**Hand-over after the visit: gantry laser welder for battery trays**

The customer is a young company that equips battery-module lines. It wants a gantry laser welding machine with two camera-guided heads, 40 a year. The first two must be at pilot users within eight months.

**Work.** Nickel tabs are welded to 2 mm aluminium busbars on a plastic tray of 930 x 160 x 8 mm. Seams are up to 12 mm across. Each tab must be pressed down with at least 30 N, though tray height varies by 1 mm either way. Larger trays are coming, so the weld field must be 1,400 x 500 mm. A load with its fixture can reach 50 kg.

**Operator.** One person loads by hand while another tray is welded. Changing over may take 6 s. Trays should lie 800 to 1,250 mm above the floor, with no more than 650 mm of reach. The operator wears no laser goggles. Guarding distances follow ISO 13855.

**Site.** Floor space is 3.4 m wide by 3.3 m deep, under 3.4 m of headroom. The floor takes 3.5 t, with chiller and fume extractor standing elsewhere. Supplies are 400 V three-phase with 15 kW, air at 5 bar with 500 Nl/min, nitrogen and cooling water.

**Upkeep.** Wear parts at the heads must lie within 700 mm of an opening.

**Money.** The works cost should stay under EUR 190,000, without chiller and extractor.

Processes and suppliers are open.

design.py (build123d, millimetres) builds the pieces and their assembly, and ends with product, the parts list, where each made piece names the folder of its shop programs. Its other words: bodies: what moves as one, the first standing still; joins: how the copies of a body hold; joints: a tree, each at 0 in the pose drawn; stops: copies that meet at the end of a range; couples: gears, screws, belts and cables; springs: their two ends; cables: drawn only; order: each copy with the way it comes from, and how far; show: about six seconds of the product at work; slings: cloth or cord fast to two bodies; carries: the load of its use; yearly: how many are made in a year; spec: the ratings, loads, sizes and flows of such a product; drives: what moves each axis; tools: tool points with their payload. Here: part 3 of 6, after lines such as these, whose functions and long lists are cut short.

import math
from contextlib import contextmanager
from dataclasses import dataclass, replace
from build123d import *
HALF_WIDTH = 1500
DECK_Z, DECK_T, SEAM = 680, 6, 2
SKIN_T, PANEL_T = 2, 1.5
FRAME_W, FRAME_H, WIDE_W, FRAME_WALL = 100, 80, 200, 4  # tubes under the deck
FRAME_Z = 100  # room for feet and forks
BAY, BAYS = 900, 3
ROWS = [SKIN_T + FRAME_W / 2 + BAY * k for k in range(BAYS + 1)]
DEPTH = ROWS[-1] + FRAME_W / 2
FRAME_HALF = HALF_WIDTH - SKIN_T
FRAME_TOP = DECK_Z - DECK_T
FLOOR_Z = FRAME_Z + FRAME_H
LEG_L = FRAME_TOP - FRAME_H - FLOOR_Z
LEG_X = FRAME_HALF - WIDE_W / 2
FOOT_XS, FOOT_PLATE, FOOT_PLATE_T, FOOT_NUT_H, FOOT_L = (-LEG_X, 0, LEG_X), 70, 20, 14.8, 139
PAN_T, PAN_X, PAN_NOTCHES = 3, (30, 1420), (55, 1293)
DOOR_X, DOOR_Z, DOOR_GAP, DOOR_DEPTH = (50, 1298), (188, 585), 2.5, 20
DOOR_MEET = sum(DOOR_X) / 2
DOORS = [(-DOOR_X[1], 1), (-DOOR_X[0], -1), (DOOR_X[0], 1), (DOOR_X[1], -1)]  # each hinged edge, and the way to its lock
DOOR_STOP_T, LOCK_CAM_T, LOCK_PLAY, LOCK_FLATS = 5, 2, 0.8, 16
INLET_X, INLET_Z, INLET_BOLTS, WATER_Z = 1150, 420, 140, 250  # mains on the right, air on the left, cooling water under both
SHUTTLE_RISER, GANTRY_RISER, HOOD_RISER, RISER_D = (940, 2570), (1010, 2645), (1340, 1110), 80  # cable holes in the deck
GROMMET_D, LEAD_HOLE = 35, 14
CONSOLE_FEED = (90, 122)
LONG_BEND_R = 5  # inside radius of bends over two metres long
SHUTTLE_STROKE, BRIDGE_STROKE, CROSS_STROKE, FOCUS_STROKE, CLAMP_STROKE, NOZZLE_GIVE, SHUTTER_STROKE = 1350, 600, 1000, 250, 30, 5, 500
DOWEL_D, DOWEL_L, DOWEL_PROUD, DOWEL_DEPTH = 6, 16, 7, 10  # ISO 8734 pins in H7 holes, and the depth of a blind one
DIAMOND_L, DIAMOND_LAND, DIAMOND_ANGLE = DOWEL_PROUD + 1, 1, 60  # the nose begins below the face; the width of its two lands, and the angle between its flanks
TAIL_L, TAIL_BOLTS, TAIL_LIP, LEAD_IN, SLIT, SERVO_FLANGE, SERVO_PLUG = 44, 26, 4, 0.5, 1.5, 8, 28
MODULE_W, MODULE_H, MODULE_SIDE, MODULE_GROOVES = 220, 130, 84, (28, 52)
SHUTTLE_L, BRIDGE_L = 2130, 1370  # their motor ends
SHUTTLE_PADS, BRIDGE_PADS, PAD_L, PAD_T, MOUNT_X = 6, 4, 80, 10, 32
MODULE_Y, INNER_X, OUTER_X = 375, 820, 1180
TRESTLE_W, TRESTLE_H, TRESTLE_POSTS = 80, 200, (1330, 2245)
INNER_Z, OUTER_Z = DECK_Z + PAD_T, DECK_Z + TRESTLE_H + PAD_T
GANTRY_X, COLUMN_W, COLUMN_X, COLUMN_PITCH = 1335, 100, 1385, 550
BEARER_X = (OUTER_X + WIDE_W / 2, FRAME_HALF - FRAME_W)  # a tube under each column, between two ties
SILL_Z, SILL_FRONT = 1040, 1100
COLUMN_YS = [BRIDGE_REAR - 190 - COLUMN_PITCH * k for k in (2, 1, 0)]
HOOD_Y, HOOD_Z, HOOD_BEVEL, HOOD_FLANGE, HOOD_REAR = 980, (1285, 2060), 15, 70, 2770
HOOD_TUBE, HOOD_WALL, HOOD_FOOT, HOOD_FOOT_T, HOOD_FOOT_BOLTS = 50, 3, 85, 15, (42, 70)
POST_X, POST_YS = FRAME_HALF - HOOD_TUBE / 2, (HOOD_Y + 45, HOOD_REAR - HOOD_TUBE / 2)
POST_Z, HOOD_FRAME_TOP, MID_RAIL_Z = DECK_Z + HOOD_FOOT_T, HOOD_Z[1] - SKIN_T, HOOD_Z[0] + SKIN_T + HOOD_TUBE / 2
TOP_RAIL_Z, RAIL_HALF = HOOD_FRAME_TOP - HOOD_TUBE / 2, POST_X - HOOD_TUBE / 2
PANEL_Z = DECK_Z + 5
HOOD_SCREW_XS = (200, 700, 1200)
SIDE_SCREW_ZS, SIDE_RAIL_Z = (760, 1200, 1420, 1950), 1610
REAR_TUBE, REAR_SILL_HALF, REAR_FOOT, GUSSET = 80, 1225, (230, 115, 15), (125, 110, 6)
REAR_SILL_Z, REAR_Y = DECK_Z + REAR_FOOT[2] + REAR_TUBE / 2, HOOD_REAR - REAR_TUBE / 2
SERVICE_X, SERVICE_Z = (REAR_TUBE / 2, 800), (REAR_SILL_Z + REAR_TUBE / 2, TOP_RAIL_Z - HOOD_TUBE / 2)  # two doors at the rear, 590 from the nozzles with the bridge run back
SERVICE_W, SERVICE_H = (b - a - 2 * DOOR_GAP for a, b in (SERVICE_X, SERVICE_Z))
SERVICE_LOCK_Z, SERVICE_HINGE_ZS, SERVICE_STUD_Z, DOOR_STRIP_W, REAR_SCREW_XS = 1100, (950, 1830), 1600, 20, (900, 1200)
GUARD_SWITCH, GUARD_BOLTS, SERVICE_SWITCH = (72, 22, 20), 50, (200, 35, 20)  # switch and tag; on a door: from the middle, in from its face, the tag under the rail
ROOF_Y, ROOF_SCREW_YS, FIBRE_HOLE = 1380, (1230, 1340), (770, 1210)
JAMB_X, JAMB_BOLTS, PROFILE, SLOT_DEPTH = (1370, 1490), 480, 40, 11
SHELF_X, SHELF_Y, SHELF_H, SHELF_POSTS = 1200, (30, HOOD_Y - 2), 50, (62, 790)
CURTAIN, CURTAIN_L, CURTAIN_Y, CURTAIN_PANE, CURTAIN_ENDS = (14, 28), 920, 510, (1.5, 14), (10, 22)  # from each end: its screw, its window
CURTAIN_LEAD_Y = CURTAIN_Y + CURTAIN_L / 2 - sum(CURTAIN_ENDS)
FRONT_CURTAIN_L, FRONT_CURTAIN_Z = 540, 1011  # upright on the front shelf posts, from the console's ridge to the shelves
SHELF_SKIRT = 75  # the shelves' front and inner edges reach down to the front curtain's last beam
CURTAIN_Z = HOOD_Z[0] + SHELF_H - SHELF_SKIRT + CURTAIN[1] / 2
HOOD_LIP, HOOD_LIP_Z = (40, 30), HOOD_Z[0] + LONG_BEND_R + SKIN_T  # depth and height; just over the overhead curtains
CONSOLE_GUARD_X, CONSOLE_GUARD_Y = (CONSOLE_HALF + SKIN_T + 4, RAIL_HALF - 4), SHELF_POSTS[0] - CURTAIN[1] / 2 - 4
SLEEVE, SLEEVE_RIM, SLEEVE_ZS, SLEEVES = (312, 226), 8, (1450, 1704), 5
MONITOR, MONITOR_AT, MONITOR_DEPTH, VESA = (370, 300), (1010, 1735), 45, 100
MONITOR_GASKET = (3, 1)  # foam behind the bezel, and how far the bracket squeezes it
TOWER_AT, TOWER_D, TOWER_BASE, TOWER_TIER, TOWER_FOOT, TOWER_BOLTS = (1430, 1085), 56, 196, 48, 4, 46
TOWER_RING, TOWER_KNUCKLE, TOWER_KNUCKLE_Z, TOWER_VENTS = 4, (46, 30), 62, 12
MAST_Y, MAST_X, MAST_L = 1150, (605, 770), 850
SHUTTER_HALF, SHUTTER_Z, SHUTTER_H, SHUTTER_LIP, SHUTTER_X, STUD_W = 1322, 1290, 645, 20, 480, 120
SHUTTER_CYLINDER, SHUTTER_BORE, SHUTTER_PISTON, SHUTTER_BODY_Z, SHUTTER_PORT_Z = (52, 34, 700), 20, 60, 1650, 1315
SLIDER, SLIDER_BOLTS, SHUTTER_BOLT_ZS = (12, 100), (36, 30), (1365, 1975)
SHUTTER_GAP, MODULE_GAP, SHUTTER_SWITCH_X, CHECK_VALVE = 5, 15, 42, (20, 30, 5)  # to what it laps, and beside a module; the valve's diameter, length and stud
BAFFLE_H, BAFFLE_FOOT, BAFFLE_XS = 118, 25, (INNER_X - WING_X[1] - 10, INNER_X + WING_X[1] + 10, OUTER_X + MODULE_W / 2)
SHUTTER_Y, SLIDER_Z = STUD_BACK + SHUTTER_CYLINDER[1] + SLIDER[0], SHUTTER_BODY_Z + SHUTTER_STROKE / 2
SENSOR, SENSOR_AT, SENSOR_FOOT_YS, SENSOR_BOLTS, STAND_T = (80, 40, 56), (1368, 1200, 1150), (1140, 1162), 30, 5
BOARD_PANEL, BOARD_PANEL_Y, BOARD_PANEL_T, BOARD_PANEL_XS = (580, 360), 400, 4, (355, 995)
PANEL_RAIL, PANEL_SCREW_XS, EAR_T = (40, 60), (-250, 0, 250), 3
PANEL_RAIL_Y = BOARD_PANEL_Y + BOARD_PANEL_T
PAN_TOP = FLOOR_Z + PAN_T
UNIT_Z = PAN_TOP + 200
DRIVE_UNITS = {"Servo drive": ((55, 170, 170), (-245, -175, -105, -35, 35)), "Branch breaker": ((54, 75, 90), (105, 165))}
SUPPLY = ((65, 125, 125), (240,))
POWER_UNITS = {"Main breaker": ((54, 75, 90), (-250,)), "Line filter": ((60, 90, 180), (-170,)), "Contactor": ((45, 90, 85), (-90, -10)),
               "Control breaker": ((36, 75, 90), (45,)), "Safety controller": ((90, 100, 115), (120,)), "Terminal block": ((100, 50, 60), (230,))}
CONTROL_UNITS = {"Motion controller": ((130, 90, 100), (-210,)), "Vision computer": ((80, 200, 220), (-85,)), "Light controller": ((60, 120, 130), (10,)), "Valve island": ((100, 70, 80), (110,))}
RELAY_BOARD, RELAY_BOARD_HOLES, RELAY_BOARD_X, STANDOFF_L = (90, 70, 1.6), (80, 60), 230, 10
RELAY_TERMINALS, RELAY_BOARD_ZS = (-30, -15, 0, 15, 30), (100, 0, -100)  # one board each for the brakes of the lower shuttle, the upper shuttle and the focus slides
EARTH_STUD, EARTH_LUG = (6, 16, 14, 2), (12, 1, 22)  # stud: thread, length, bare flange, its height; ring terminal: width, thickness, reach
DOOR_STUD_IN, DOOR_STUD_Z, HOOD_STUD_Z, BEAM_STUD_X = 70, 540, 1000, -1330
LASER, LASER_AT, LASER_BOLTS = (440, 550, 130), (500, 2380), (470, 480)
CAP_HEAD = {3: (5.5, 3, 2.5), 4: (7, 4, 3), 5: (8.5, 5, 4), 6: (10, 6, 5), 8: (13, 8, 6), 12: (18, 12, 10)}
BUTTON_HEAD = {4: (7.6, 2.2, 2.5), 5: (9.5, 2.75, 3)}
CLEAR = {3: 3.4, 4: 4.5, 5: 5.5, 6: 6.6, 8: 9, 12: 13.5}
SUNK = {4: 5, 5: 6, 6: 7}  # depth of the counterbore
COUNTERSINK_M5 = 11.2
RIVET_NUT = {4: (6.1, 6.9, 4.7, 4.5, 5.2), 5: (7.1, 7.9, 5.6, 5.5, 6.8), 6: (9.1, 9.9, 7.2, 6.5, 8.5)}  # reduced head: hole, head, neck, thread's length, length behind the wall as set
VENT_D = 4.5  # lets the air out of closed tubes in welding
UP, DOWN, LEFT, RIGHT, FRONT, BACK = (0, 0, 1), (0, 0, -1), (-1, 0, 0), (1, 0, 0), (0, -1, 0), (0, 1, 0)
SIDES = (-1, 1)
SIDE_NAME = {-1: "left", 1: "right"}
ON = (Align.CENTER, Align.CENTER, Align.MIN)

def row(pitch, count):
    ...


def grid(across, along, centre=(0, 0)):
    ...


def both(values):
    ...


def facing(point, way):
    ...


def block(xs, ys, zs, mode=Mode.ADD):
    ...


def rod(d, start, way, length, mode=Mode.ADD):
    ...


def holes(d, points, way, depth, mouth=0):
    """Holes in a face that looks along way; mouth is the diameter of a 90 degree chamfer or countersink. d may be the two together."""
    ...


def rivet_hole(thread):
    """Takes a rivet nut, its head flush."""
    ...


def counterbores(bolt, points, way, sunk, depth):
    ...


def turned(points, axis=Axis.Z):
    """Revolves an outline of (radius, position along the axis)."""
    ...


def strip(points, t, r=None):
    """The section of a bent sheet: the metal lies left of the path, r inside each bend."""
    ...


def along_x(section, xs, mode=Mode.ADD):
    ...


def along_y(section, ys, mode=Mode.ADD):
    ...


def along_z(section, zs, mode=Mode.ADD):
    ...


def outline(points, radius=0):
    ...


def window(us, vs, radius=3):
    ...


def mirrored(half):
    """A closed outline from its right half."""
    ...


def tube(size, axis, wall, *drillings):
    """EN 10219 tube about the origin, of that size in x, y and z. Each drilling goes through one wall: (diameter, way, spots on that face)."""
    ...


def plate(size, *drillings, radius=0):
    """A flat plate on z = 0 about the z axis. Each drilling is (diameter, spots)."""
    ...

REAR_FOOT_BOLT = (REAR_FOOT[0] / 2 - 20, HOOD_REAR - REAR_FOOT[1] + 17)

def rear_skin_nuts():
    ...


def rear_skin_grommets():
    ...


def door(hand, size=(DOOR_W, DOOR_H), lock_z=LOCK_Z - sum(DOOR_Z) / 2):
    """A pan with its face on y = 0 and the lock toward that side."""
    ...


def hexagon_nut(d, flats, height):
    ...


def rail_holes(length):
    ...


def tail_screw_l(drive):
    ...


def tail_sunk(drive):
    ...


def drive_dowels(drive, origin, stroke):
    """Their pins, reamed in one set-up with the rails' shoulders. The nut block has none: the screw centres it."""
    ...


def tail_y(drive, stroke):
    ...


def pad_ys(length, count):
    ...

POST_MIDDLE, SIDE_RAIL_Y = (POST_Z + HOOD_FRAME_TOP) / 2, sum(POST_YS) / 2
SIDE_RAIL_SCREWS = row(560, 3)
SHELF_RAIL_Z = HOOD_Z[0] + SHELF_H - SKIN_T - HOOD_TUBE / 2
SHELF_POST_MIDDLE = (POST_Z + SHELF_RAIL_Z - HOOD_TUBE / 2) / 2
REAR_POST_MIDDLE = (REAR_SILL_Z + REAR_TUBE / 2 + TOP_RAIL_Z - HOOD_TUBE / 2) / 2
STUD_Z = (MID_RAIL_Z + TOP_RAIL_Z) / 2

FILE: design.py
MAST_BOLTS = both([MAST_X[0], MAST_X[1] - PROFILE / 2, MAST_X[1] + PROFILE / 2])
DOOR_POST_X, JAMB_Z = SERVICE_X[1] + HOOD_TUBE / 2, (PANEL_Z + HOOD_Z[0] - 1) / 2
REAR_PANEL_EDGE, DOOR_POST_SCREWS = DOOR_POST_X + 9, row(500, 3)


def make_hood_foot():
    with BuildPart() as foot:
        along_z(window((-HOOD_TUBE / 2, HOOD_TUBE / 2), (-HOOD_TUBE / 2, HOOD_FOOT), 4), (0, HOOD_FOOT_T))
        holes(CLEAR[5], [(0, y, HOOD_FOOT_T) for y in HOOD_FOOT_BOLTS], UP, HOOD_FOOT_T)
    return foot.part


def hood_post(*ways):
    return tube((HOOD_TUBE, HOOD_TUBE, HOOD_FRAME_TOP - POST_Z), "z", HOOD_WALL, *[(rivet_hole(5), way, [z - POST_MIDDLE for z in SIDE_SCREW_ZS]) for way in ways])


def make_front_post():
    return hood_post(RIGHT)


def make_rear_post():
    return hood_post(RIGHT, BACK)


def make_hood_rail():
    return tube((2 * RAIL_HALF, HOOD_TUBE, HOOD_TUBE), "x", HOOD_WALL, (rivet_hole(5), UP, both(HOOD_SCREW_XS)), (VENT_D, DOWN, [0]))


def make_mast_rail():
    return tube((2 * RAIL_HALF, HOOD_TUBE, HOOD_TUBE), "x", HOOD_WALL, (CLEAR[8], UP, MAST_BOLTS), (15, DOWN, MAST_BOLTS))  # the screws' heads pass through the lower wall


def make_side_rail():
    return tube((HOOD_TUBE, POST_YS[1] - POST_YS[0] - HOOD_TUBE, HOOD_TUBE), "y", HOOD_WALL, (rivet_hole(5), RIGHT, SIDE_RAIL_SCREWS), (rivet_hole(5), UP, both([SIDE_RAIL_Y - y for y in ROOF_SCREW_YS])),
                (VENT_D, DOWN, [0]))


def shutter_bolts():
    return [(x, z) for x in row(SLIDER_BOLTS[0], 2) for z in SHUTTER_BOLT_ZS]


def shutter_switch_zs():
    """Where the shutter's tag stands when it is up, and when it is down."""
    return SLIDER_Z - GUARD_BOLTS / 4, SLIDER_Z - GUARD_BOLTS / 4 - SHUTTER_STROKE


def make_shutter_stud():
    return tube((STUD_W, STUD_W, TOP_RAIL_Z - MID_RAIL_Z - HOOD_TUBE), "z", HOOD_WALL, (rivet_hole(6), BACK, [(x, 0, z - STUD_Z) for x, z in shutter_bolts()]),
                (rivet_hole(5), BACK, [(SHUTTER_SWITCH_X, 0, z + v - STUD_Z) for z in shutter_switch_zs() for v in row(GUARD_BOLTS, 2)]))


def service_switch_xs():
    return [SERVICE_SWITCH[0] + u for u in row(GUARD_BOLTS, 2)]


def make_rear_rail():
    return tube((2 * RAIL_HALF, HOOD_TUBE, HOOD_TUBE), "x", HOOD_WALL, (rivet_hole(5), BACK, both(REAR_SCREW_XS)), (VENT_D, FRONT, [0]),
                (rivet_hole(5), DOWN, [(x, HOOD_TUBE / 2 - SERVICE_SWITCH[1], 0) for x in both(service_switch_xs())]))


def make_door_post():
    """The right one; upside down on the left."""
    return tube((HOOD_TUBE, HOOD_TUBE, SERVICE_Z[1] - SERVICE_Z[0]), "z", HOOD_WALL, (rivet_hole(5), BACK, [(REAR_PANEL_EDGE - DOOR_POST_X, 0, z) for z in DOOR_POST_SCREWS]), (VENT_D, RIGHT, [0]))


def make_door_strip():
    """Behind each upright gap of a service door: it stops the door and the light, and the lock's cam turns behind it."""
    return plate((DOOR_STRIP_W, SERVICE_Z[1] - SERVICE_Z[0], DOOR_STOP_T))


def make_service_door(side):
    """Seen from behind the machine."""
    middle, tag_z = sum(SERVICE_X) / 2, SERVICE_Z[1] - SERVICE_SWITCH[2] - REAR_POST_MIDDLE
    with BuildPart() as leaf:
        add(door(side, (SERVICE_W, SERVICE_H), SERVICE_LOCK_Z - REAR_POST_MIDDLE))
        holes(CLEAR[5], [(side * (middle - x), 0, tag_z) for x in service_switch_xs()], FRONT, PANEL_T)
    return leaf.part


def make_guard_switch():
    with BuildPart() as switch:
        add(plate(GUARD_SWITCH, radius=3))
        counterbores(5, [(x, 0, GUARD_SWITCH[2]) for x in row(GUARD_BOLTS, 2)], UP, SUNK[5], GUARD_SWITCH[2])
    return switch.part


def make_guard_tag():
    with BuildPart() as tag:
        add(plate(GUARD_SWITCH, radius=3))
        holes(5, [(x, 0, 0) for x in row(GUARD_BOLTS, 2)], DOWN, 12)
    return tag.part


def make_rear_sill():
    return tube((2 * REAR_SILL_HALF, REAR_TUBE, REAR_TUBE), "x", HOOD_WALL, (rivet_hole(5), BACK, both(REAR_SCREW_XS)))


def make_rear_mullion():
    return tube((REAR_TUBE, REAR_TUBE, SERVICE_Z[1] - SERVICE_Z[0]), "z", HOOD_WALL)


def make_rear_foot():
    return plate(REAR_FOOT, (CLEAR[5], [(x, REAR_FOOT_BOLT[1] - HOOD_REAR + REAR_FOOT[1] / 2) for x in both([REAR_FOOT_BOLT[0]])]), radius=5)


def make_gusset():
    w, h, t = GUSSET
    with BuildPart() as gusset:
        along_y(outline([(8, 0), (w, 0), (w, 10), (10, h), (0, h), (0, 8)]), (-t / 2, t / 2))
    return gusset.part


def make_jamb():
    """About its middle; the right one, and upside down the left."""
    half = JAMB_Z - PANEL_Z
    with BuildPart() as jamb:
        along_z(strip([(JAMB_X[0], PROFILE), (JAMB_X[0], 0), (JAMB_X[1], 0), (JAMB_X[1], POST_YS[0] - HOOD_TUBE / 2 - HOOD_Y)], SKIN_T), (-half, half))
        holes(rivet_hole(4), [(JAMB_X[0], PROFILE / 2, z) for z in row(JAMB_BOLTS, 2)], LEFT, SKIN_T)
    return jamb.part


def profile_section(cells):
    """Slot 8 aluminium profile, 40 deep and so many times 40 wide."""
    half = PROFILE / 2
    slot = outline(mirrored([(4.1, half + 1), (4.1, half - 4), (10, half - 4), (10, half - 5.5), (4.5, half - SLOT_DEPTH)]))
    with BuildSketch(mode=Mode.PRIVATE) as section:
        RectangleRounded(cells * PROFILE, PROFILE, 3)
        for x in row(PROFILE, cells):
            for angle in (0, 180, *[90] * (x <= 0), *[270] * (x >= 0)):
                add(Pos(x, 0) * Rot(Z=angle) * slot, mode=Mode.SUBTRACT)
    return section.sketch


def make_jamb_profile():
    half = JAMB_Z - PANEL_Z
    with BuildPart() as profile:
        along_z(profile_section(1), (-half, half))
        holes(CLEAR[4], [(PROFILE / 2, 0, z) for z in row(JAMB_BOLTS, 2)], RIGHT, PROFILE)
    return profile.part


def make_mast(cells):
    with BuildPart() as mast:
        along_z(profile_section(cells), (0, MAST_L))
        for z, way in ((0, DOWN), (MAST_L, UP)):
            holes(8, [(x, 0, z) for x in row(PROFILE, cells)], way, 26)
    return mast.part


def make_boom():
    half = MAST_X[1] + PROFILE
    with BuildPart() as boom:
        along_z(profile_section(1), (-half, half))
        holes(CLEAR[8], [(PROFILE / 2, 0, z) for z in MAST_BOLTS], RIGHT, PROFILE)
    return boom.part


def make_hood_front():
    """Its face on y = 0; its lower flange reaches back to the shutter."""
    (low, high), (w, h), (x, z), soffit = HOOD_Z, MONITOR, MONITOR_AT, SHUTTER_Y - SHUTTER_GAP - HOOD_Y
    with BuildPart() as front:
        along_x(strip([(HOOD_FLANGE, high), (HOOD_BEVEL, high), (0, high - HOOD_BEVEL), (0, low), (soffit, low)], SKIN_T, LONG_BEND_R), (-HALF_WIDTH, HALF_WIDTH))
        for side in SIDES:
            block((side * (RAIL_HALF - 28), side * HALF_WIDTH), (19, soffit), (low, low + SKIN_T), Mode.SUBTRACT)  # clears the posts and the cables
        along_y(window((x - w / 2 + 6.5, x + w / 2 - 6.5), (z - h / 2 + 6.5, z + h / 2 - 6.5), 1), (0, SKIN_T), Mode.SUBTRACT)
        for level, way in ((high, UP), (low, DOWN)):
            holes(CLEAR[5], [(x, POST_YS[0] - HOOD_Y, level) for x in both(HOOD_SCREW_XS)], way, SKIN_T)
    return front.part


def make_hood_lip():
    """Welded to the hood front's face at y = 0; covers the gap behind the overhead curtains' last beam."""
    half = SHELF_X - 3
    with BuildPart() as lip:
        along_x(strip([(-HOOD_LIP[0], 0), (0, 0), (0, HOOD_LIP[1])], SKIN_T, LONG_BEND_R), (-half, half))
    return lip.part


def side_panel_screws():
    return [(y, z) for y in POST_YS for z in SIDE_SCREW_ZS] + [(SIDE_RAIL_Y + v, z) for v in SIDE_RAIL_SCREWS for z in (SIDE_RAIL_Z, TOP_RAIL_Z)]


def make_side_panel():
    front, post, low, high = HOOD_Y + SKIN_T + 0.5, HOOD_Y + 20, HOOD_Z[0] + 8, HOOD_FRAME_TOP - 0.5
    with BuildPart() as panel:
        along_x(outline([(post, PANEL_Z), (HOOD_REAR, PANEL_Z), (HOOD_REAR, high), (front + HOOD_BEVEL, high), (front, high - HOOD_BEVEL), (front, low), (post, low)]), (-PANEL_T / 2, PANEL_T / 2))
        holes(CLEAR[5], [(PANEL_T / 2, y, z) for y, z in side_panel_screws()], RIGHT, PANEL_T)
    return panel.part


def rear_panel_screws():
    return [(POST_X, z) for z in SIDE_SCREW_ZS] + [(REAR_PANEL_EDGE, REAR_POST_MIDDLE + z) for z in DOOR_POST_SCREWS] + [(x, z) for x in REAR_SCREW_XS for z in (REAR_SILL_Z, TOP_RAIL_Z)]


def make_rear_panel():
    with BuildPart() as panel:
        along_y(window((REAR_PANEL_EDGE - 12, FRAME_HALF), (PANEL_Z, HOOD_FRAME_TOP)), (-PANEL_T / 2, PANEL_T / 2))
        holes(CLEAR[5], [(x, -PANEL_T / 2, z) for x, z in rear_panel_screws()], FRONT, PANEL_T)
    return panel.part

def make_roof():
    """Its underside on z = 0; behind it the hood is open for the focus slides."""
    with BuildPart() as roof:
        along_x(strip([(HOOD_Y + HOOD_FLANGE + 1, 0), (ROOF_Y, 0), (ROOF_Y, 25)], SKIN_T, LONG_BEND_R), (-HALF_WIDTH, HALF_WIDTH))
        for d, spots in ((CLEAR[5], [(x, y) for x in both([POST_X]) for y in ROOF_SCREW_YS]), (CLEAR[8], [(x, MAST_Y) for x in MAST_BOLTS]),
                         (rivet_hole(4), [(TOWER_AT[0], TOWER_AT[1] + v) for v in row(TOWER_BOLTS, 2)]), (LEAD_HOLE, [TOWER_AT]), (GROMMET_D, [(x, FIBRE_HOLE[1]) for x in both(FIBRE_HOLE[:1])])):
            holes(d, [(x, y, SKIN_T) for x, y in spots], UP, SKIN_T)
    return roof.part


def make_shelf_post():
    return tube((HOOD_TUBE, HOOD_TUBE, SHELF_RAIL_Z - HOOD_TUBE / 2 - POST_Z), "z", HOOD_WALL, (rivet_hole(5), RIGHT, [z - SHELF_POST_MIDDLE for z in SIDE_SCREW_ZS[:2]]), (VENT_D, BACK, [0]),
                (rivet_hole(4), LEFT, [FRONT_CURTAIN_Z + z - SHELF_POST_MIDDLE for z in curtain_bolts(FRONT_CURTAIN_L)]))


def make_shelf_rail():
    return tube((HOOD_TUBE, SHELF_Y[1] - SHELF_Y[0] - 12, HOOD_TUBE), "y", HOOD_WALL)


SHELF_ARM_L = RAIL_HALF - SHELF_X - 14


def make_shelf_arm():
    return tube((SHELF_ARM_L, HOOD_TUBE, HOOD_TUBE), "x", HOOD_WALL)


def make_shelf(side):
    """A pan turned down, its top on z = 0."""
    (x0, x1), (y0, y1), clear = sorted((side * SHELF_X, side * HALF_WIDTH)), SHELF_Y, 2 * SKIN_T + 1
    (low0, low1), curtain_z = (-SHELF_SKIRT, -SHELF_H)[::side], CURTAIN_Z - HOOD_Z[0] - SHELF_H  # the inner edge is the deeper one
    with BuildPart() as shelf:
        along_y(strip([(x1, low1), (x1, 0), (x0, 0), (x0, low0)], SKIN_T), (y0 + clear, y1 - clear))
        along_x(strip([(y1, -SHELF_H), (y1, 0), (y0, 0), (y0, -SHELF_SKIRT)], SKIN_T), (x0 + clear, x1 - clear))
        holes(rivet_hole(4), [(side * SHELF_X, CURTAIN_Y + v, curtain_z) for v in curtain_bolts(CURTAIN_L)], (-side, 0, 0), SKIN_T)
        holes(LEAD_HOLE, [(side * SHELF_X, CURTAIN_LEAD_Y, curtain_z)], (-side, 0, 0), SKIN_T)  # for the light curtain's lead
    return shelf.part


def make_shelf_panel():
    with BuildPart() as panel:
        along_x(window(SHELF_Y, (PANEL_Z, HOOD_Z[0] - 1)), (-PANEL_T / 2, PANEL_T / 2))
        holes(CLEAR[5], [(PANEL_T / 2, y, z) for y in SHELF_POSTS for z in SIDE_SCREW_ZS[:2]], RIGHT, PANEL_T)
    return panel.part


def curtain_bolts(length):
    return both([length / 2 - CURTAIN_ENDS[0]])


def make_light_curtain(length):
    """Its back on x = 0, looking toward -x."""
    depth, h = CURTAIN
    with BuildPart() as curtain:
        block((-depth, 0), (-length / 2, length / 2), (-h / 2, h / 2))
        add(make_curtain_window(length), mode=Mode.SUBTRACT)
        counterbores(4, [(-depth, y, 0) for y in curtain_bolts(length)], LEFT, SUNK[4], depth)
        holes(LEAD_HOLE + 3, [(0, y, 0) for y in both([length / 2 - sum(CURTAIN_ENDS)])], RIGHT, 3)  # sockets
    return curtain.part


def make_curtain_window(length):
    t, h = CURTAIN_PANE
    with BuildPart() as pane:
        with Locations((t / 2 - CURTAIN[0], 0, 0)):
            Box(t, length - 2 * CURTAIN_ENDS[1], h)
    return pane.part


def make_shutter():
    """Its face on y = 0; its lower edge is cut to the four modules."""
    top, side_room = SHUTTER_Z + SHUTTER_H, MODULE_W / 2 + MODULE_GAP
    over = lambda seat: (SHUTTER_Z - 10, seat + MODULE_H + SHUTTER_GAP + SHUTTER_STROKE)
    with BuildPart() as shutter:
        along_x(strip([(SHUTTER_LIP, top), (0, top), (0, SHUTTER_Z), (SHUTTER_LIP, SHUTTER_Z)], PANEL_T, LONG_BEND_R), (-SHUTTER_HALF, SHUTTER_HALF))
        for side in SIDES:
            for xs, seat in (((INNER_X - side_room, INNER_X + side_room), INNER_Z), ((OUTER_X - side_room, HALF_WIDTH), OUTER_Z)):
                along_y(window(sorted(side * x for x in xs), over(seat)), (0, SHUTTER_LIP), Mode.SUBTRACT)
            holes(CLEAR[6], [(x, 0, z) for x, z in grid(*SLIDER_BOLTS, (side * SHUTTER_X, SLIDER_Z))], FRONT, PANEL_T)
        holes(CLEAR[5], [(SHUTTER_SWITCH_X - SHUTTER_X, 0, shutter_switch_zs()[0] + z) for z in row(GUARD_BOLTS, 2)], FRONT, PANEL_T)
    return shutter.part


def make_shutter_cylinder():
    """Rodless; its back on y = 0."""
    (w, depth, h), room = SHUTTER_CYLINDER, SHUTTER_STROKE + SHUTTER_PISTON
    with BuildPart() as body:
        along_z(window((-w / 2, w / 2), (0, depth), 3), (-h / 2, h / 2))
        rod(SHUTTER_BORE, (0, depth / 2, -room / 2), UP, room, Mode.SUBTRACT)
        block((-3, 3), (depth / 2, depth), (-room / 2, room / 2), Mode.SUBTRACT)
        counterbores(6, [(x, depth, z - SHUTTER_BODY_Z) for x, z in shutter_bolts()], BACK, SUNK[6], depth)
        holes(5, [(-w / 2, depth / 2, SHUTTER_PORT_Z - SHUTTER_BODY_Z)], LEFT, 8)
    return body.part


def make_shutter_slider():
    (w, depth, _), (t, length) = SHUTTER_CYLINDER, SLIDER
    with BuildPart() as slider:
        along_y(window((-w / 2, w / 2), (-length / 2, length / 2)), (depth + 0.1, depth + t))
        block((-2.9, 2.9), (depth / 2, depth + t), both([SHUTTER_PISTON / 2 - 5]))
        rod(SHUTTER_BORE - 0.1, (0, depth / 2, -SHUTTER_PISTON / 2), UP, SHUTTER_PISTON)
        holes(6, [(x, depth + t, z) for x, z in grid(*SLIDER_BOLTS)], BACK, t)
    return slider.part


def make_monitor():
    """Its gasket bears on the panel at y = 0."""
    w, h, bezel = MONITOR[0] / 2, MONITOR[1] / 2, MONITOR_GASKET[1] - MONITOR_GASKET[0]
    with BuildPart() as monitor:
        along_y(window((-w, w), (-h, h), 5), (-8, bezel))
        block((7 - w, w - 7), (bezel, MONITOR_DEPTH), (7 - h, h - 7))
        block((14 - w, w - 14), (-8, -5), (16 - h, h - 13), Mode.SUBTRACT)
        holes(4, [(x, MONITOR_DEPTH, z) for x, z in grid(VESA, VESA)], BACK, 10)  # VESA 100
    return monitor.part


def make_monitor_gasket():
    w, h, ys = MONITOR[0] / 2, MONITOR[1] / 2, (MONITOR_GASKET[1] - MONITOR_GASKET[0], MONITOR_GASKET[1])
    with BuildPart() as gasket:
        along_y(window((0.5 - w, w - 0.5), (0.5 - h, h - 0.5), 4.5), ys)
        along_y(window((6 - w, w - 6), (6 - h, h - 6), 1), ys, Mode.SUBTRACT)
    return gasket.part


def make_screen():
    w, h = MONITOR[0] / 2, MONITOR[1] / 2
    with BuildPart() as screen:
        block((15 - w, w - 15), (-6.5, -5), (17 - h, h - 14))
    return screen.part


def make_monitor_bracket():
    w, back = MONITOR[0] / 2 + 8, MONITOR_DEPTH + SKIN_T
    with BuildPart() as bracket:
        along_z(strip([(w, SKIN_T), (w, back), (-w, back), (-w, SKIN_T)], SKIN_T), (-VESA / 2 - 15, VESA / 2 + 15))
        holes(CLEAR[4], [(x, back, z) for x, z in grid(VESA, VESA)], BACK, SKIN_T)
    return bracket.part


def make_sleeve_frame():
    w, h = SLEEVE[0] / 2 - 0.5, SLEEVE[1] / 2
    with BuildPart() as frame:
        along_y(window((-w, w), (-h, h), 4), (-2, 0))
        along_y(window((SLEEVE_RIM - w, w - SLEEVE_RIM), (SLEEVE_RIM - h, h - SLEEVE_RIM), 0), (-2, 0), Mode.SUBTRACT)
    return frame.part


def make_sleeve_pocket():
    w, h = SLEEVE[0] / 2 - 0.5 - SLEEVE_RIM, SLEEVE[1] / 2 - SLEEVE_RIM
    with BuildPart() as pocket:
        block((-w, w), (-1, 0), (-h, h))
    return pocket.part


def make_tower_base():
    """Foot, folding knuckle, stem and buzzer housing."""
    r, (d, width) = TOWER_D / 2, TOWER_KNUCKLE
    with BuildPart() as base:
        turned([(0, 0), (32, 0), (32, TOWER_FOOT), (18, TOWER_FOOT), (15, 40), (12, 44), (12, TOWER_BASE - 62), (r, TOWER_BASE - 52), (r, TOWER_BASE), (0, TOWER_BASE)])
        rod(d, (0, -width / 2, TOWER_KNUCKLE_Z), BACK, width)
        rod(14, (0, -width / 2 - 3, TOWER_KNUCKLE_Z), BACK, width + 6)
        with Locations((0, 0, TOWER_BASE - 26)):
            with PolarLocations(r, TOWER_VENTS, 180 / TOWER_VENTS):
                Box(4, 2.5, 30, mode=Mode.SUBTRACT)
        holes(18, [(0, 0, 0)], DOWN, TOWER_BASE - 50)
        holes(CLEAR[4], [(0, y, TOWER_FOOT) for y in row(TOWER_BOLTS, 2)], UP, TOWER_FOOT)
    return base.part


def tower_tier(height, edge):
    with BuildPart() as tier:
        Cylinder(TOWER_D / 2, height, align=ON)
        chamfer(tier.edges().filter_by(GeomType.CIRCLE), edge)
    return tier.part


def make_tower_lamp():
    return tower_tier(TOWER_TIER - TOWER_RING, 0.5)


def make_tower_ring():
    """Between two lamps, and as the cap."""
    return tower_tier(TOWER_RING, 1)


def make_sensor_stand():
    """On the sill at z = 0; the sensor's back lies on y = 0."""
    back, top = SENSOR_AT[1] + SENSOR[1] / 2, SENSOR_AT[2] - SILL_Z
    with BuildPart() as stand:
        along_x(strip([(SENSOR_FOOT_YS[0] - 14 - back, 0), (STAND_T, 0), (STAND_T, top + 26)], STAND_T), (-20, 20))
        holes(CLEAR[5], [(0, y - back, STAND_T) for y in SENSOR_FOOT_YS], UP, STAND_T)
        holes(CLEAR[4], [(0, 0, top + z) for z in row(SENSOR_BOLTS, 2)], FRONT, STAND_T)
    return stand.part


def make_beam_sensor():
    """Looks toward -x."""
    w, depth, h = SENSOR
    with BuildPart() as sensor:
        along_y(window((-w / 2, w / 2), (-h / 2, h / 2), 4), (-depth / 2, depth / 2))
        holes(24, [(-w / 2, 0, 0)], LEFT, 2)
        holes(4, [(COLUMN_X - SENSOR_AT[0], depth / 2, z) for z in row(SENSOR_BOLTS, 2)], BACK, 9)
    return sensor.part


def make_proximity_switch():
    """Short, so that the buffer can give 12 before it is touched."""
    with BuildPart() as switch:
        turned([(0, -12), (3, -12), (3, 0), (5, 0), (5, 4), (3, 4), (3, 8), (0, 8)])
    return switch.part


# ---------------------------------------------------------------- electrics

def unit_bolts(size, x=0):
    return [(x, z) for z in row(size[1] + 16, 2)]


def make_unit(size):
    """A bought device with its back on y = 0, two mounting ears, and its terminals in front."""
    w, h, depth = size[0] / 2, size[1] / 2, size[2]
    with BuildPart() as unit:
        along_z(window((-w, w), (-depth, 0), 2), (-h, h))
        block((-10, 10), (-EAR_T, 0), (-h - 15, h + 15))
        block((4 - w, w - 4), (-depth - 10, -depth), (-0.7 * h, -0.2 * h))
        block((4 - w, w - 4), (-depth - 4, -depth), (0.3 * h, 0.7 * h))
        holes(CLEAR[4], [(x, -EAR_T, z) for x, z in unit_bolts(size)], FRONT, EAR_T)
    return unit.part


def mounting_panel(units, *drillings):
    """Its face on y = 0; it stands on z = 0."""
    w, h = BOARD_PANEL
    with BuildPart() as panel:
        along_y(window((-w / 2, w / 2), (0, h)), (0, BOARD_PANEL_T))
        holes(CLEAR[5], [(x, 0, PANEL_RAIL[1] / 2) for x in PANEL_SCREW_XS], FRONT, BOARD_PANEL_T)
        for d, spots in ((4, [spot for size, xs in units for x in xs for spot in unit_bolts(size, x)]), *drillings):
            holes(d, [(x, 0, UNIT_Z - PAN_TOP + z) for x, z in spots], FRONT, BOARD_PANEL_T)
    return panel.part


def make_drive_panel():
    return mounting_panel([*DRIVE_UNITS.values(), SUPPLY])


def make_power_panel():
    return mounting_panel(POWER_UNITS.values())


def make_control_panel():
    return mounting_panel(CONTROL_UNITS.values(), (3, [spot for z in RELAY_BOARD_ZS for spot in grid(*RELAY_BOARD_HOLES, (RELAY_BOARD_X, z))]))


def make_relay_board():
    return plate(RELAY_BOARD, (3.2, grid(*RELAY_BOARD_HOLES)))


def make_standoff():
    with BuildPart() as standoff:
        with BuildSketch():
            RegularPolygon(5.5 / 2, 6, major_radius=False)
        extrude(amount=STANDOFF_L)
        rod(3, (0, 0, 0), DOWN, 6)
        holes(3, [(0, 0, STANDOFF_L)], UP, 6)
    return standoff.part


def make_earth_stud():
    d, length, flange, h = EARTH_STUD
    with BuildPart() as stud:
        turned([(0, 0), (flange / 2, 0), (flange / 2, h), (d / 2, h), (d / 2, length - 0.6), (d / 2 - 0.6, length), (0, length)])
    return stud.part


def make_ring_terminal():
    """Its wire leaves along +x."""
    w, t, reach = EARTH_LUG
    with BuildPart() as lug:
        Cylinder(w / 2, t, align=ON)
        block((0, reach), (-2.5, 2.5), (0, t))
        rod(6, (reach, 0, 3), LEFT, 12)
        holes(6.4, [(0, 0, t)], UP, t)
    return lug.part


def make_earth_nut():
    return hexagon_nut(6, 10, 5.2)


def make_fibre_laser():
    w, depth, h = LASER
    with BuildPart() as laser:
        along_y(window((-w / 2, w / 2), (0, h), 3), (-depth / 2, depth / 2))
        block((-w / 2 - 28, w / 2 + 28), (-depth / 2, depth / 2), (0, EAR_T))
        holes(CLEAR[6], [(x, y, EAR_T) for x, y in grid(*LASER_BOLTS)], UP, EAR_T)
    return laser.part


def make_isolator():
    """On the rear skin at y = 0."""
    with BuildPart() as isolator:
        along_y(window((-45, 45), (-60, 60), 6), (0, 80))
        block((-12, 12), (0, EAR_T), (-80, 80))
        rod(60, (0, 80, 0), BACK, 8)
        block((-7, 7), (88, 110), (-28, 28))  # lockable handle
        rod(28, (29, 40, -60), DOWN, 24)  # gland M25 for the supply cable
        holes(GROMMET_D + 8, [(0, 0, 0)], FRONT, 3)
        holes(CLEAR[4], [(0, EAR_T, z) for z in row(INLET_BOLTS, 2)], BACK, EAR_T)
    return isolator.part


def wall_unit(half):
    """A valve block on the rear skin at y = 0, over the grommet for its hoses."""
    with BuildPart() as unit:
        block((-half, half), (0, 60), (-25, 25))
        block((-12, 12), (0, EAR_T), (-80, 80))
        holes(GROMMET_D + 8, [(0, 0, 0)], FRONT, 3)
        holes(CLEAR[4], [(0, EAR_T, z) for z in row(INLET_BOLTS, 2)], BACK, EAR_T)
    return unit.part


def make_air_unit():
    """From its inlet at -x: lockable shut-off valve, filter and regulator, dump valve."""
    regulator, shut_off, inlet = -60, -110, -130
    with BuildPart() as unit:
        add(wall_unit(30))
        block((-20, 20), (15, 55), (25, 55))  # the dump valve's two coils
        block((inlet, 0), (10, 60), (-25, 25))
        rod(44, (regulator, 35, -25), DOWN, 70)
        rod(36, (regulator, 35, 25), UP, 35)
        rod(40, (regulator, 60, 0), BACK, 20)  # gauge
        rod(30, (shut_off, 35, 25), UP, 20)
        rod(21, (inlet, 35, 0), LEFT, 20)
    return unit.part


def make_gas_unit():
    with BuildPart() as unit:
        add(wall_unit(25))
        rod(30, (0, 35, 25), UP, 30)  # regulator
        rod(40, (0, 60, 0), BACK, 20)  # gauge
        rod(14, (0, 35, -25), DOWN, 20)  # inlet
    return unit.part


# ---------------------------------------------------------------- screws

def screw(d, length, head, key, socket_z, socket_depth):
    with BuildPart() as piece:
        turned([(0, -length), (0.38 * d, -length), (d / 2, 0.12 * d - length), *head])
        with BuildSketch(Plane.XY.offset(socket_z)):
            RegularPolygon(key / 2, 6, major_radius=False)
        extrude(amount=-socket_depth, mode=Mode.SUBTRACT)
    return piece.part


def make_rivet_nut(thread, wall):
    """As set, its head flush with z = 0."""
    hole, head, neck, thread_l, behind = RIVET_NUT[thread]
    r, end, collar = hole / 2, -wall - behind, 0.67 * hole
    with BuildPart() as nut:
        turned([(neck / 2, 0), (head / 2, 0), (r, r - head / 2), (r, -wall), (collar, -wall), (collar, -wall - 1.2), (r, -wall - 1.2), (r, end), (thread / 2, end), (thread / 2, end + thread_l), (neck / 2, end + thread_l)])
    return nut.part


def make_dowel():
    r = DOWEL_D / 2
    with BuildPart() as pin:
        turned([(0, 0), (r - 0.3, 0), (r, 1.2), (r, DOWEL_L - 1.2), (r - 0.3, DOWEL_L), (0, DOWEL_L)])
    return pin.part


def make_diamond_pin(d):
    """Its shank is a dowel's. Its nose bears on two lands along y, and is relieved along x."""
    r, nose, shank, slope = DOWEL_D / 2, d / 2, DOWEL_L - DIAMOND_L, math.tan(math.radians(DIAMOND_ANGLE / 2))
    waist = DIAMOND_LAND / 2 + slope * math.sqrt(nose ** 2 - (DIAMOND_LAND / 2) ** 2)
    relief = [(waist, 0), (waist - slope * r, r), (r, r), (r, -r), (waist - slope * r, -r)]
    with BuildPart() as pin:
        turned([(0, 0), (r - 0.3, 0), (r, 1.2), (r, shank), (nose, shank), (nose, DOWEL_L - 1.2), (nose - 0.3, DOWEL_L), (0, DOWEL_L)])
        for side in SIDES:
            along_z(outline([(side * x, y) for x, y in relief]), (shank, DOWEL_L), Mode.SUBTRACT)
    return pin.part


def make_cap_screw(d, length):
    across, h, key = CAP_HEAD[d]
    return screw(d, length, [(d / 2, 0), (across / 2, 0), (across / 2, h), (0, h)], key, h, 0.55 * h)


def make_button_screw(d, length):
    across, h, key = BUTTON_HEAD[d]
    return screw(d, length, [(d / 2, 0), (across / 2, 0), (across / 2, 0.2 * h), (0.38 * across, 0.68 * h), (0.22 * across, h), (0, h)], key, h, 0.6 * h)


def make_countersunk_screw(d, length):
    return screw(d, length, [(d / 2, (d - COUNTERSINK_M5) / 2), (COUNTERSINK_M5 / 2, 0), (0, 0)], 3, 0, 1.9)


# ---------------------------------------------------------------- assembly: each copy's place, body, joins and step

places, bodies, joins, joints, stops, couples, drives, slings, springs, tools = {}, {"frame": []}, [], [], [], [], [], [], [], []
open_steps, earths, seats, guard_switches = [[]], {}, {}, {}


def listed(vector):
    return [round(v, 4) + 0.0 for v in vector]


class Station:
    """Puts copies on one body, in a frame of its own. The order of the calls is the order of assembly."""

    def __init__(self, body="frame", frame=Location()):
        self.body, self.frame = body, frame

    def on(self, body):
        return Station(body, self.frame)

    def at(self, location):
        return Station(self.body, self.frame * location)

    def point(self, *point):
        return listed((self.frame * Pos(*point)).position)

    def way(self, way):
        return listed((self.frame * Pos(way)).position - self.frame.position)

    def corner(self, x, y, z, radius=0):
        """A point of a cable's way, and the radius of its bend there if that is fixed."""
        return self.body, Vector(self.point(x, y, z)), radius

    def add(self, piece, *spots):
        names = []
        for spot in spots or [Location()]:
            places.setdefault(piece, []).append(self.frame * (spot if isinstance(spot, Location) else Pos(spot)))
            names.append(f"{piece}-{len(places[piece])}")
        bodies.setdefault(self.body, []).extend(names)
        return names

    def step(self, names, way=UP, travel=100, path=None):
        open_steps[-1].append({"put": names, **({"path": [self.way(move) for move in path]} if path else {"from": self.way(way), "travel": travel})})

    def put(self, piece, *spots, way=UP, travel=100, path=None, **joined):
        """One step; each further keyword is a join, and lists the copies that these are joined to."""
        names = self.add(piece, *spots)
        self.step(names, way, travel, path)
        joins.extend([name, other, how] for how, others in joined.items() for name in names for other in others)
        return names

    def screws(self, size, points, way=UP, kind="Cap", reach=0, then=None):
        """Screws of size (d, length), their heads toward way. Reach and then give the rest of their way in, where they lie deep."""
        travel = size[1] + 2 + reach
        return self.put(f"{kind} screw M{size[0]}x{size[1]:g}", *[facing(point, way) for point in points], way=way, travel=travel, path=then and [Vector(way) * travel, then])

    def rivet_nuts(self, thread, wall, way, hosts):
        """Set in thin walls that look along way; hosts lists each copy with its points."""
        pairs = [(host, point) for host, points in hosts for point in points]
        names = self.put(f"Rivet nut M{thread} for {wall:g}", *[facing(point, way) for _, point in pairs], way=way, travel=15)
        joins.extend([name, host, "stake"] for name, (host, _) in zip(names, pairs))

    def dowels(self, way, hosts, diamond="Diamond pin"):
        """Pressed into faces that look along way; hosts lists each copy with its points.
        Each dowel is followed by a diamond pin, held by its flanks so that its lands stand square to the line between the two."""
        seated = [(host, Vector(point)) for host, points in hosts for point in points]
        lines = [b - a for (_, a), (_, b) in zip(seated[::2], seated[1::2])]
        for piece, pins in (("Dowel", seated[::2]), (diamond, seated[1::2])):
            spots = [Plane(point, x_dir=line, z_dir=way).location * Pos(0, 0, DOWEL_PROUD - DOWEL_L) for (_, point), line in zip(pins, lines)]
            joins.extend([name, host, "press"] for name, (host, _) in zip(self.put(piece, *spots, way=way, travel=DOWEL_L), pins))

    def guard_switch(self, name, out):
        self.put("Guard switch", path=[(0, 0, 80), out])
        self.screws((5, 25), [(x, 0, GUARD_SWITCH[2] - SUNK[5]) for x in row(GUARD_BOLTS, 2)], reach=80, then=out)
        guard_switches[name] = self

    def guard_tag(self):
        """On a sheet at z = 0, screwed through it."""
        self.put("Guard tag", travel=30)
        self.screws((5, 10), [(x, 0, -PANEL_T) for x in row(GUARD_BOLTS, 2)], DOWN, "Button")

    def earth(self, point, way, toward, host):
        """A stud of its own for an earth wire. Gives the last two corners of that wire, which comes from toward."""
        seat = self.at(Plane(point, x_dir=toward, z_dir=way).location)
        seat.put("Earth stud", travel=10, weld=host)
        seat.put("Ring terminal", (0, 0, EARTH_STUD[3]), travel=18)
        seat.put("Earth nut", (0, 0, EARTH_STUD[3] + EARTH_LUG[1]), travel=18)
        return [seat.corner(EARTH_LUG[2] + lead, 0, EARTH_STUD[3] + 3) for lead in (30, 0)]

    @contextmanager
    def aside(self, name, way=UP, travel=300, path=None):
        """What is put inside is built on the bench, and then comes in as one."""
        open_steps.append([])
        yield
        steps = open_steps.pop()
        open_steps[-1].append({"group": name, "steps": steps})
        self.step(["@" + name], way, travel, path)


def turn(side):
    return Rot(Z=90 - 90 * side)


def flip(side):
    return Rot(Y=90 - 90 * side)


def slide(name, on, moves, at, axis, limits, **more):
    joints.append({"name": name, "type": "slide", "on": on, "moves": moves, "at": at, "axis": axis, "range": list(limits), **more})


def air_force(bore, rod_d):
    """Of a cylinder that draws its rod in, at 5 bar."""
    return int(0.5 * math.pi / 4 * (bore ** 2 - rod_d ** 2))


def stop(joint, at, *between):
    stops.append({"joint": joint, "at": at, "between": list(between)})


frame = Station()


def build_base():
    tie_xs = [-FRAME_HALF + FRAME_W / 2, -INNER_X, 0, INNER_X, FRAME_HALF - FRAME_W / 2]
    low, high = FRAME_Z + FRAME_H / 2, FRAME_TOP - FRAME_H / 2
    bottom = frame.put("Bottom cross tube", *[(0, y, low) for y in ROWS])
    top, legs, pans = [], [], []
    for k, y in enumerate(ROWS):
        frame.put("Foot plate", *[(x, y, FRAME_Z - FOOT_PLATE_T) for x in FOOT_XS], way=DOWN, travel=30, weld=[bottom[k]])
    for k in range(BAYS):
        frame.put("Tie", *[(x, ROWS[k] + BAY / 2, low) for x in tie_xs], weld=bottom[k:k + 2])
    for k, y in enumerate(ROWS):
        legs.append(frame.put("Side leg", *[Pos(x, y, FLOOR_Z + LEG_L / 2) * turn(1 - 2 * (k == BAYS)) for x in both([LEG_X])], weld=[bottom[k]])
                    + frame.put("Middle leg", Pos(0, y, FLOOR_Z + LEG_L / 2) * turn(1 - 2 * (k == BAYS)), weld=[bottom[k]]))
    for k, (piece, t) in enumerate((("Front pan", PAN_T), ("Middle pan", PANEL_T), ("Rear pan", PAN_T))):
        pans.append(frame.put(piece, *[Pos(0, ROWS[k] + BAY / 2, FLOOR_Z + t / 2) * flip(side) for side in SIDES], travel=LEG_L + 10, weld=bottom[k:k + 2]))
    panel_rails = [copy for side, pan_copy in zip(SIDES, pans[0])
                   for copy in frame.put("Panel rail", *[(side * x, PANEL_RAIL_Y + PANEL_RAIL[0] / 2, PAN_TOP + PANEL_RAIL[1] / 2) for x in BOARD_PANEL_XS], weld=[pan_copy])]
    for k, y in enumerate(ROWS):
        top += frame.put("Top cross tube", (0, y, high), weld=legs[k])
    door_stops = frame.put("Door stop", *[Location((x, DOOR_DEPTH + DOOR_STOP_T, FLOOR_Z + LEG_L / 2), (90, 0, 0)) for x in both([DOOR_MEET])], way=FRONT, weld=[top[0], bottom[0]])
    under_edge = {side: [] for side in SIDES}
    for k in range(BAYS):
        ties = frame.put("Tie", *[(x, ROWS[k] + BAY / 2, high) for x in tie_xs], weld=top[k:k + 2])
        wide_ties = frame.put("Wide tie", *[(x, ROWS[k] + BAY / 2, high) for x in both([OUTER_X])], weld=top[k:k + 2])
        for side, outer, wide in zip(SIDES, (ties[0], ties[-1]), wide_ties):
            under_edge[side].append(outer)
            for y in COLUMN_YS:
                if ROWS[k] < y < ROWS[k + 1]:
                    under_edge[side] += frame.put("Column bearer", (side * sum(BEARER_X) / 2, y, high), weld=[outer, wide])
    lying = lambda side: Pos(0, 0, DECK_Z - DECK_T / 2) * flip(side)
    middle = {-1: frame.put("Left deck plate", lying(-1), weld=top), 1: frame.put("Right deck plate", lying(1), weld=top)}
    frame.put("Deck strip", lying(-1), weld=top)
    side_plates = {side: frame.put("Side deck plate", lying(side), weld=top) for side in SIDES}
    edge_plates = {side: frame.put("Edge deck plate", lying(side), weld=top + under_edge[side]) for side in SIDES}
    frame.put("Middle baffle", (0, SHUTTER_Y - SHUTTER_GAP, DECK_Z), weld=middle[-1] + middle[1])
    front_skin = frame.put("Front skin", way=FRONT, weld=[top[0], bottom[0]])
    rear_skin = frame.put("Rear skin", (0, DEPTH, 0), way=BACK, weld=[top[-1], bottom[-1]])
    for side in SIDES:
        frame.put("Side skin", Location((side * FRAME_HALF, (DEPTH + SKIN_T) / 2, (FRAME_Z + FRAME_TOP) / 2), (0, 90 * side, 0)), way=(side, 0, 0), weld=[row_legs[side > 0] for row_legs in legs])
        pads = [MODULE_Y + y for y in pad_ys(SHUTTLE_L, SHUTTLE_PADS)]
        frame.put("Side baffle", (side * sum(BAFFLE_XS[1:]) / 2, SHUTTER_Y - SHUTTER_GAP, DECK_Z), weld=side_plates[side])
        frame.put("Console guard", (side * sum(CONSOLE_GUARD_X) / 2, CONSOLE_GUARD_Y, DECK_Z), weld=side_plates[side] + edge_plates[side])
        seats[f"lower {SIDE_NAME[side]}"] = frame.put("Module pad", *[(side * INNER_X, y, DECK_Z) for y in pads], weld=middle[side] + side_plates[side])
        xs, beam_z = [side * OUTER_X + x for x in both([(MODULE_W - TRESTLE_W) / 2])], DECK_Z + TRESTLE_H - TRESTLE_W / 2
        fronts, beams = [], []
        for x in xs:
            front = frame.put("Trestle front post", (x, pads[0], DECK_Z + TRESTLE_H / 2), weld=side_plates[side])
            posts = frame.put("Trestle post", *[(x, y, DECK_Z + (TRESTLE_H - TRESTLE_W) / 2) for y in TRESTLE_POSTS], weld=side_plates[side])
            beams += frame.put("Trestle beam", (x, MODULE_Y + (SHUTTLE_L + TRESTLE_W) / 2, beam_z), weld=front + posts)
            fronts += front
        frame.put("Trestle spacer", (side * OUTER_X, pads[0], beam_z), weld=fronts)
        first = frame.put("Module pad", (side * OUTER_X, pads[0], OUTER_Z - PAD_T), weld=fronts)
        seats[f"upper {SIDE_NAME[side]}"] = first + frame.put("Module pad", *[(side * OUTER_X, y, OUTER_Z - PAD_T) for y in pads[1:]], weld=beams)
        seats[f"{SIDE_NAME[side]} side support"] = frame.put("Sole plate", *[(side * COLUMN_X, y, DECK_Z) for y in COLUMN_YS], weld=edge_plates[side])
    feet = [(x, y) for x in FOOT_XS for y in ROWS]
    frame.put("Foot nut", *[(x, y, FRAME_Z - FOOT_PLATE_T - FOOT_NUT_H) for x, y in feet], way=DOWN, travel=20)
    frame.put("Levelling foot", *[(x, y, 0) for x, y in feet], way=DOWN, travel=80)
    frame.rivet_nuts(5, HOOD_WALL, FRONT, [(copy, [(x + u, PANEL_RAIL_Y, PAN_TOP + PANEL_RAIL[1] / 2) for u in PANEL_SCREW_XS]) for x, copy in zip(both(BOARD_PANEL_XS), panel_rails)])
    frame.rivet_nuts(6, PAN_T, UP, [(copy, [(x, y, PAN_TOP) for x, y in grid(*LASER_BOLTS, (side * LASER_AT[0], LASER_AT[1]))]) for side, copy in zip(SIDES, pans[-1])])
    frame.rivet_nuts(4, SKIN_T, BACK, [(rear_skin[0], [(x, DEPTH + SKIN_T, z) for x, z in rear_skin_nuts()])])
    for name, x in (("base", BOARD_PANEL_XS[1]), *[(f"beside door {k}", edge + hand * DOOR_STUD_IN) for k, (edge, hand) in enumerate(DOORS, 1)]):
        earths[name] = frame.earth((x, ROWS[0], FRAME_TOP - FRAME_H), DOWN, BACK, top[:1])
    for riser, plates in ((SHUTTLE_RISER, side_plates), (GANTRY_RISER, side_plates), (HOOD_RISER, edge_plates)):
        for side in SIDES:
            frame.put("Deck grommet", (side * riser[0], riser[1], DECK_Z), travel=20, snap=plates[side])
    frame.put("Wall grommet", *[facing((x, DEPTH + SKIN_T, z), BACK) for x, z in rear_skin_grommets()], way=BACK, travel=20, snap=rear_skin)
    frame.put("Console grommet", (*CONSOLE_FEED, DECK_Z), travel=20, snap=middle[1])
    return front_skin, door_stops


def build_guides(fixed, moving, rail, guide, length, rail_y, across, z, block_ys):
    """Two rails along y, pushed against their shoulders and screwed down before the blocks are run on from their ends."""
    xs = row(across, 2)
    fixed.put(rail, *[(x, rail_y, z) for x in xs])
    fixed.screws((guide.bolt, guide.bolt_l), [(x, rail_y + y, z + guide.rail_h - guide.sink) for x in xs for y in rail_holes(length)])
    for body, y in sorted(zip(moving, block_ys), key=lambda pair: -pair[1]):
        fixed.on(body).put(f"Guide block {guide.size}", *[(x, y, z) for x in xs], path=[(0, rail_y - length / 2 - guide.block_l / 2 - 2 - y, 0), (0, 0, 100)])

def build_drive(fixed, moving, joint, name, drive, screw_piece, stroke, nut_y, limits, sense, speed, hosts, motor_turn=0):
    """Screw, bearings and servo of one axis; sense is 1 where the joint counts toward the motor; hosts carry the drive block and the tail block. Gives the servo's frame."""
    size, body, tail = f"{drive.d:g}", name + " screw", tail_y(drive, stroke)
    rotor, carried, bolt = fixed.on(body), fixed.on(moving).at(Pos(0, nut_y, 0)), drive.bolt
    on_axis = lambda y: facing((0, y, 0), BACK)
    pins, seat_y = [(x, y, -drive.seat) for x, y in drive_dowels(drive, 0, stroke)], -drive.thread_l(stroke) - drive.tail_bearing[2]

    def press_on(kind, y, way):
        rings = rotor.add(f"{kind} bearing {size} inner ring", on_axis(y)) + fixed.add(f"{kind} bearing {size} outer ring", on_axis(y))
        fixed.step(rings, way, drive.motor_y)
        joins.append([rings[0], shaft[0], "press"])

    fixed.dowels(UP, zip(hosts, (pins[:2], pins[2:])), "Close diamond pin")
    with fixed.aside(body, travel=120):  # on the bench a sleeve presses each bearing on by its inner ring; the outer rings slide in their blocks
        shaft, nut = rotor.add(screw_piece), carried.add(screw_piece + " nut")
        fixed.step(shaft + nut)
        with fixed.aside(name + " bearing cap", BACK, drive.motor_y):
            cap = fixed.put(f"Bearing cap {size}", Rot(X=90))
            near_buffer = fixed.put(f"Buffer ring {size}", on_axis(-drive.cap[0] - drive.buffer[2]), way=FRONT, travel=20, glue=cap)
        for y in (0, drive.bearing[2]):
            press_on("Fixed", y, BACK)
        rotor.put(f"Bearing nut {size}", (0, drive.bearings_l, 0), way=BACK, travel=drive.motor_y)
        fixed.put(f"Drive block {size}", way=BACK, travel=drive.motor_y)
        fixed.screws((drive.cap[2], 4 * drive.cap[2] - 4), [(x, -drive.cap[0], z) for x, z in grid(drive.cap[3], drive.cap[3])], FRONT)
        carried.put(f"Nut block {size}", way=FRONT, travel=round(nut_y + drive.thread_l(stroke) + 30))
        carried.screws((bolt, 5 * bolt - 5), [(x, drive.flange[2], z) for x, z in drive.flange_bolts], BACK)
        with fixed.aside(name + " tail block", FRONT, 60):
            tail_block = fixed.put(f"Tail block {size}", (0, tail, 0))
            far_buffer = fixed.put(f"Buffer ring {size}", on_axis(tail), way=BACK, travel=20, glue=tail_block)
        press_on("Tail", seat_y, FRONT)
        rotor.put(f"Circlip {drive.tail_bearing[0]}", on_axis(seat_y - drive.circlip[1]), way=FRONT, travel=TAIL_L, snap=shaft)
    fixed.screws((bolt, 5 * bolt - 5), [(x, y, -drive.pocket[1]) for x, y in drive.foot_bolts], reach=50)
    fixed.screws((bolt, tail_screw_l(drive)), [(x, tail + y, drive.tail_top - tail_sunk(drive)) for x, y in drive.tail_bolts])
    coupling = rotor.put(f"Coupling {size}", (0, drive.stub_end + 1, 0), way=BACK, travel=drive.motor_y, clamp=shaft)
    seat = Location((0, drive.motor_y, 0), (0, motor_turn, 0))
    motor = fixed.add(drive.servo, seat) + rotor.add(drive.servo + " rotor", seat)
    fixed.step(motor, path=[(0, drive.motor[4] + 2, 0), (0, 0, 120)])
    joins.append([coupling[0], motor[1], "clamp"])
    fixed.screws((bolt, 4 * bolt - 4), [(x, drive.motor_y + SERVO_FLANGE, z) for x, z in drive.motor_bolts], BACK, reach=160)
    rotor.screws((drive.coupling[2], 4 * drive.coupling[2]), [(x, drive.stub_end + 1 + y, z) for x, y, z in drive.clamp_screws], reach=30)
    joints.append({"name": body, "type": "hinge", "on": fixed.body, "moves": body, "at": fixed.point(0, 0, 0), "axis": fixed.way(BACK)})
    couples.append({"follows": body, "drive": joint, "ratio": -sense * 360 / drive.lead, "between": shaft + nut, "unit": True})
    drives.append({"joint": joint, "by": motor, "rated": round(drive.thrust), "peak": round(3 * drive.thrust), "speed": speed, "brake": drive.brake})
    for at, buffer in zip(limits[::sense], (far_buffer, near_buffer)):
        stop(joint, at, *nut, *buffer)
    return fixed.at(seat)
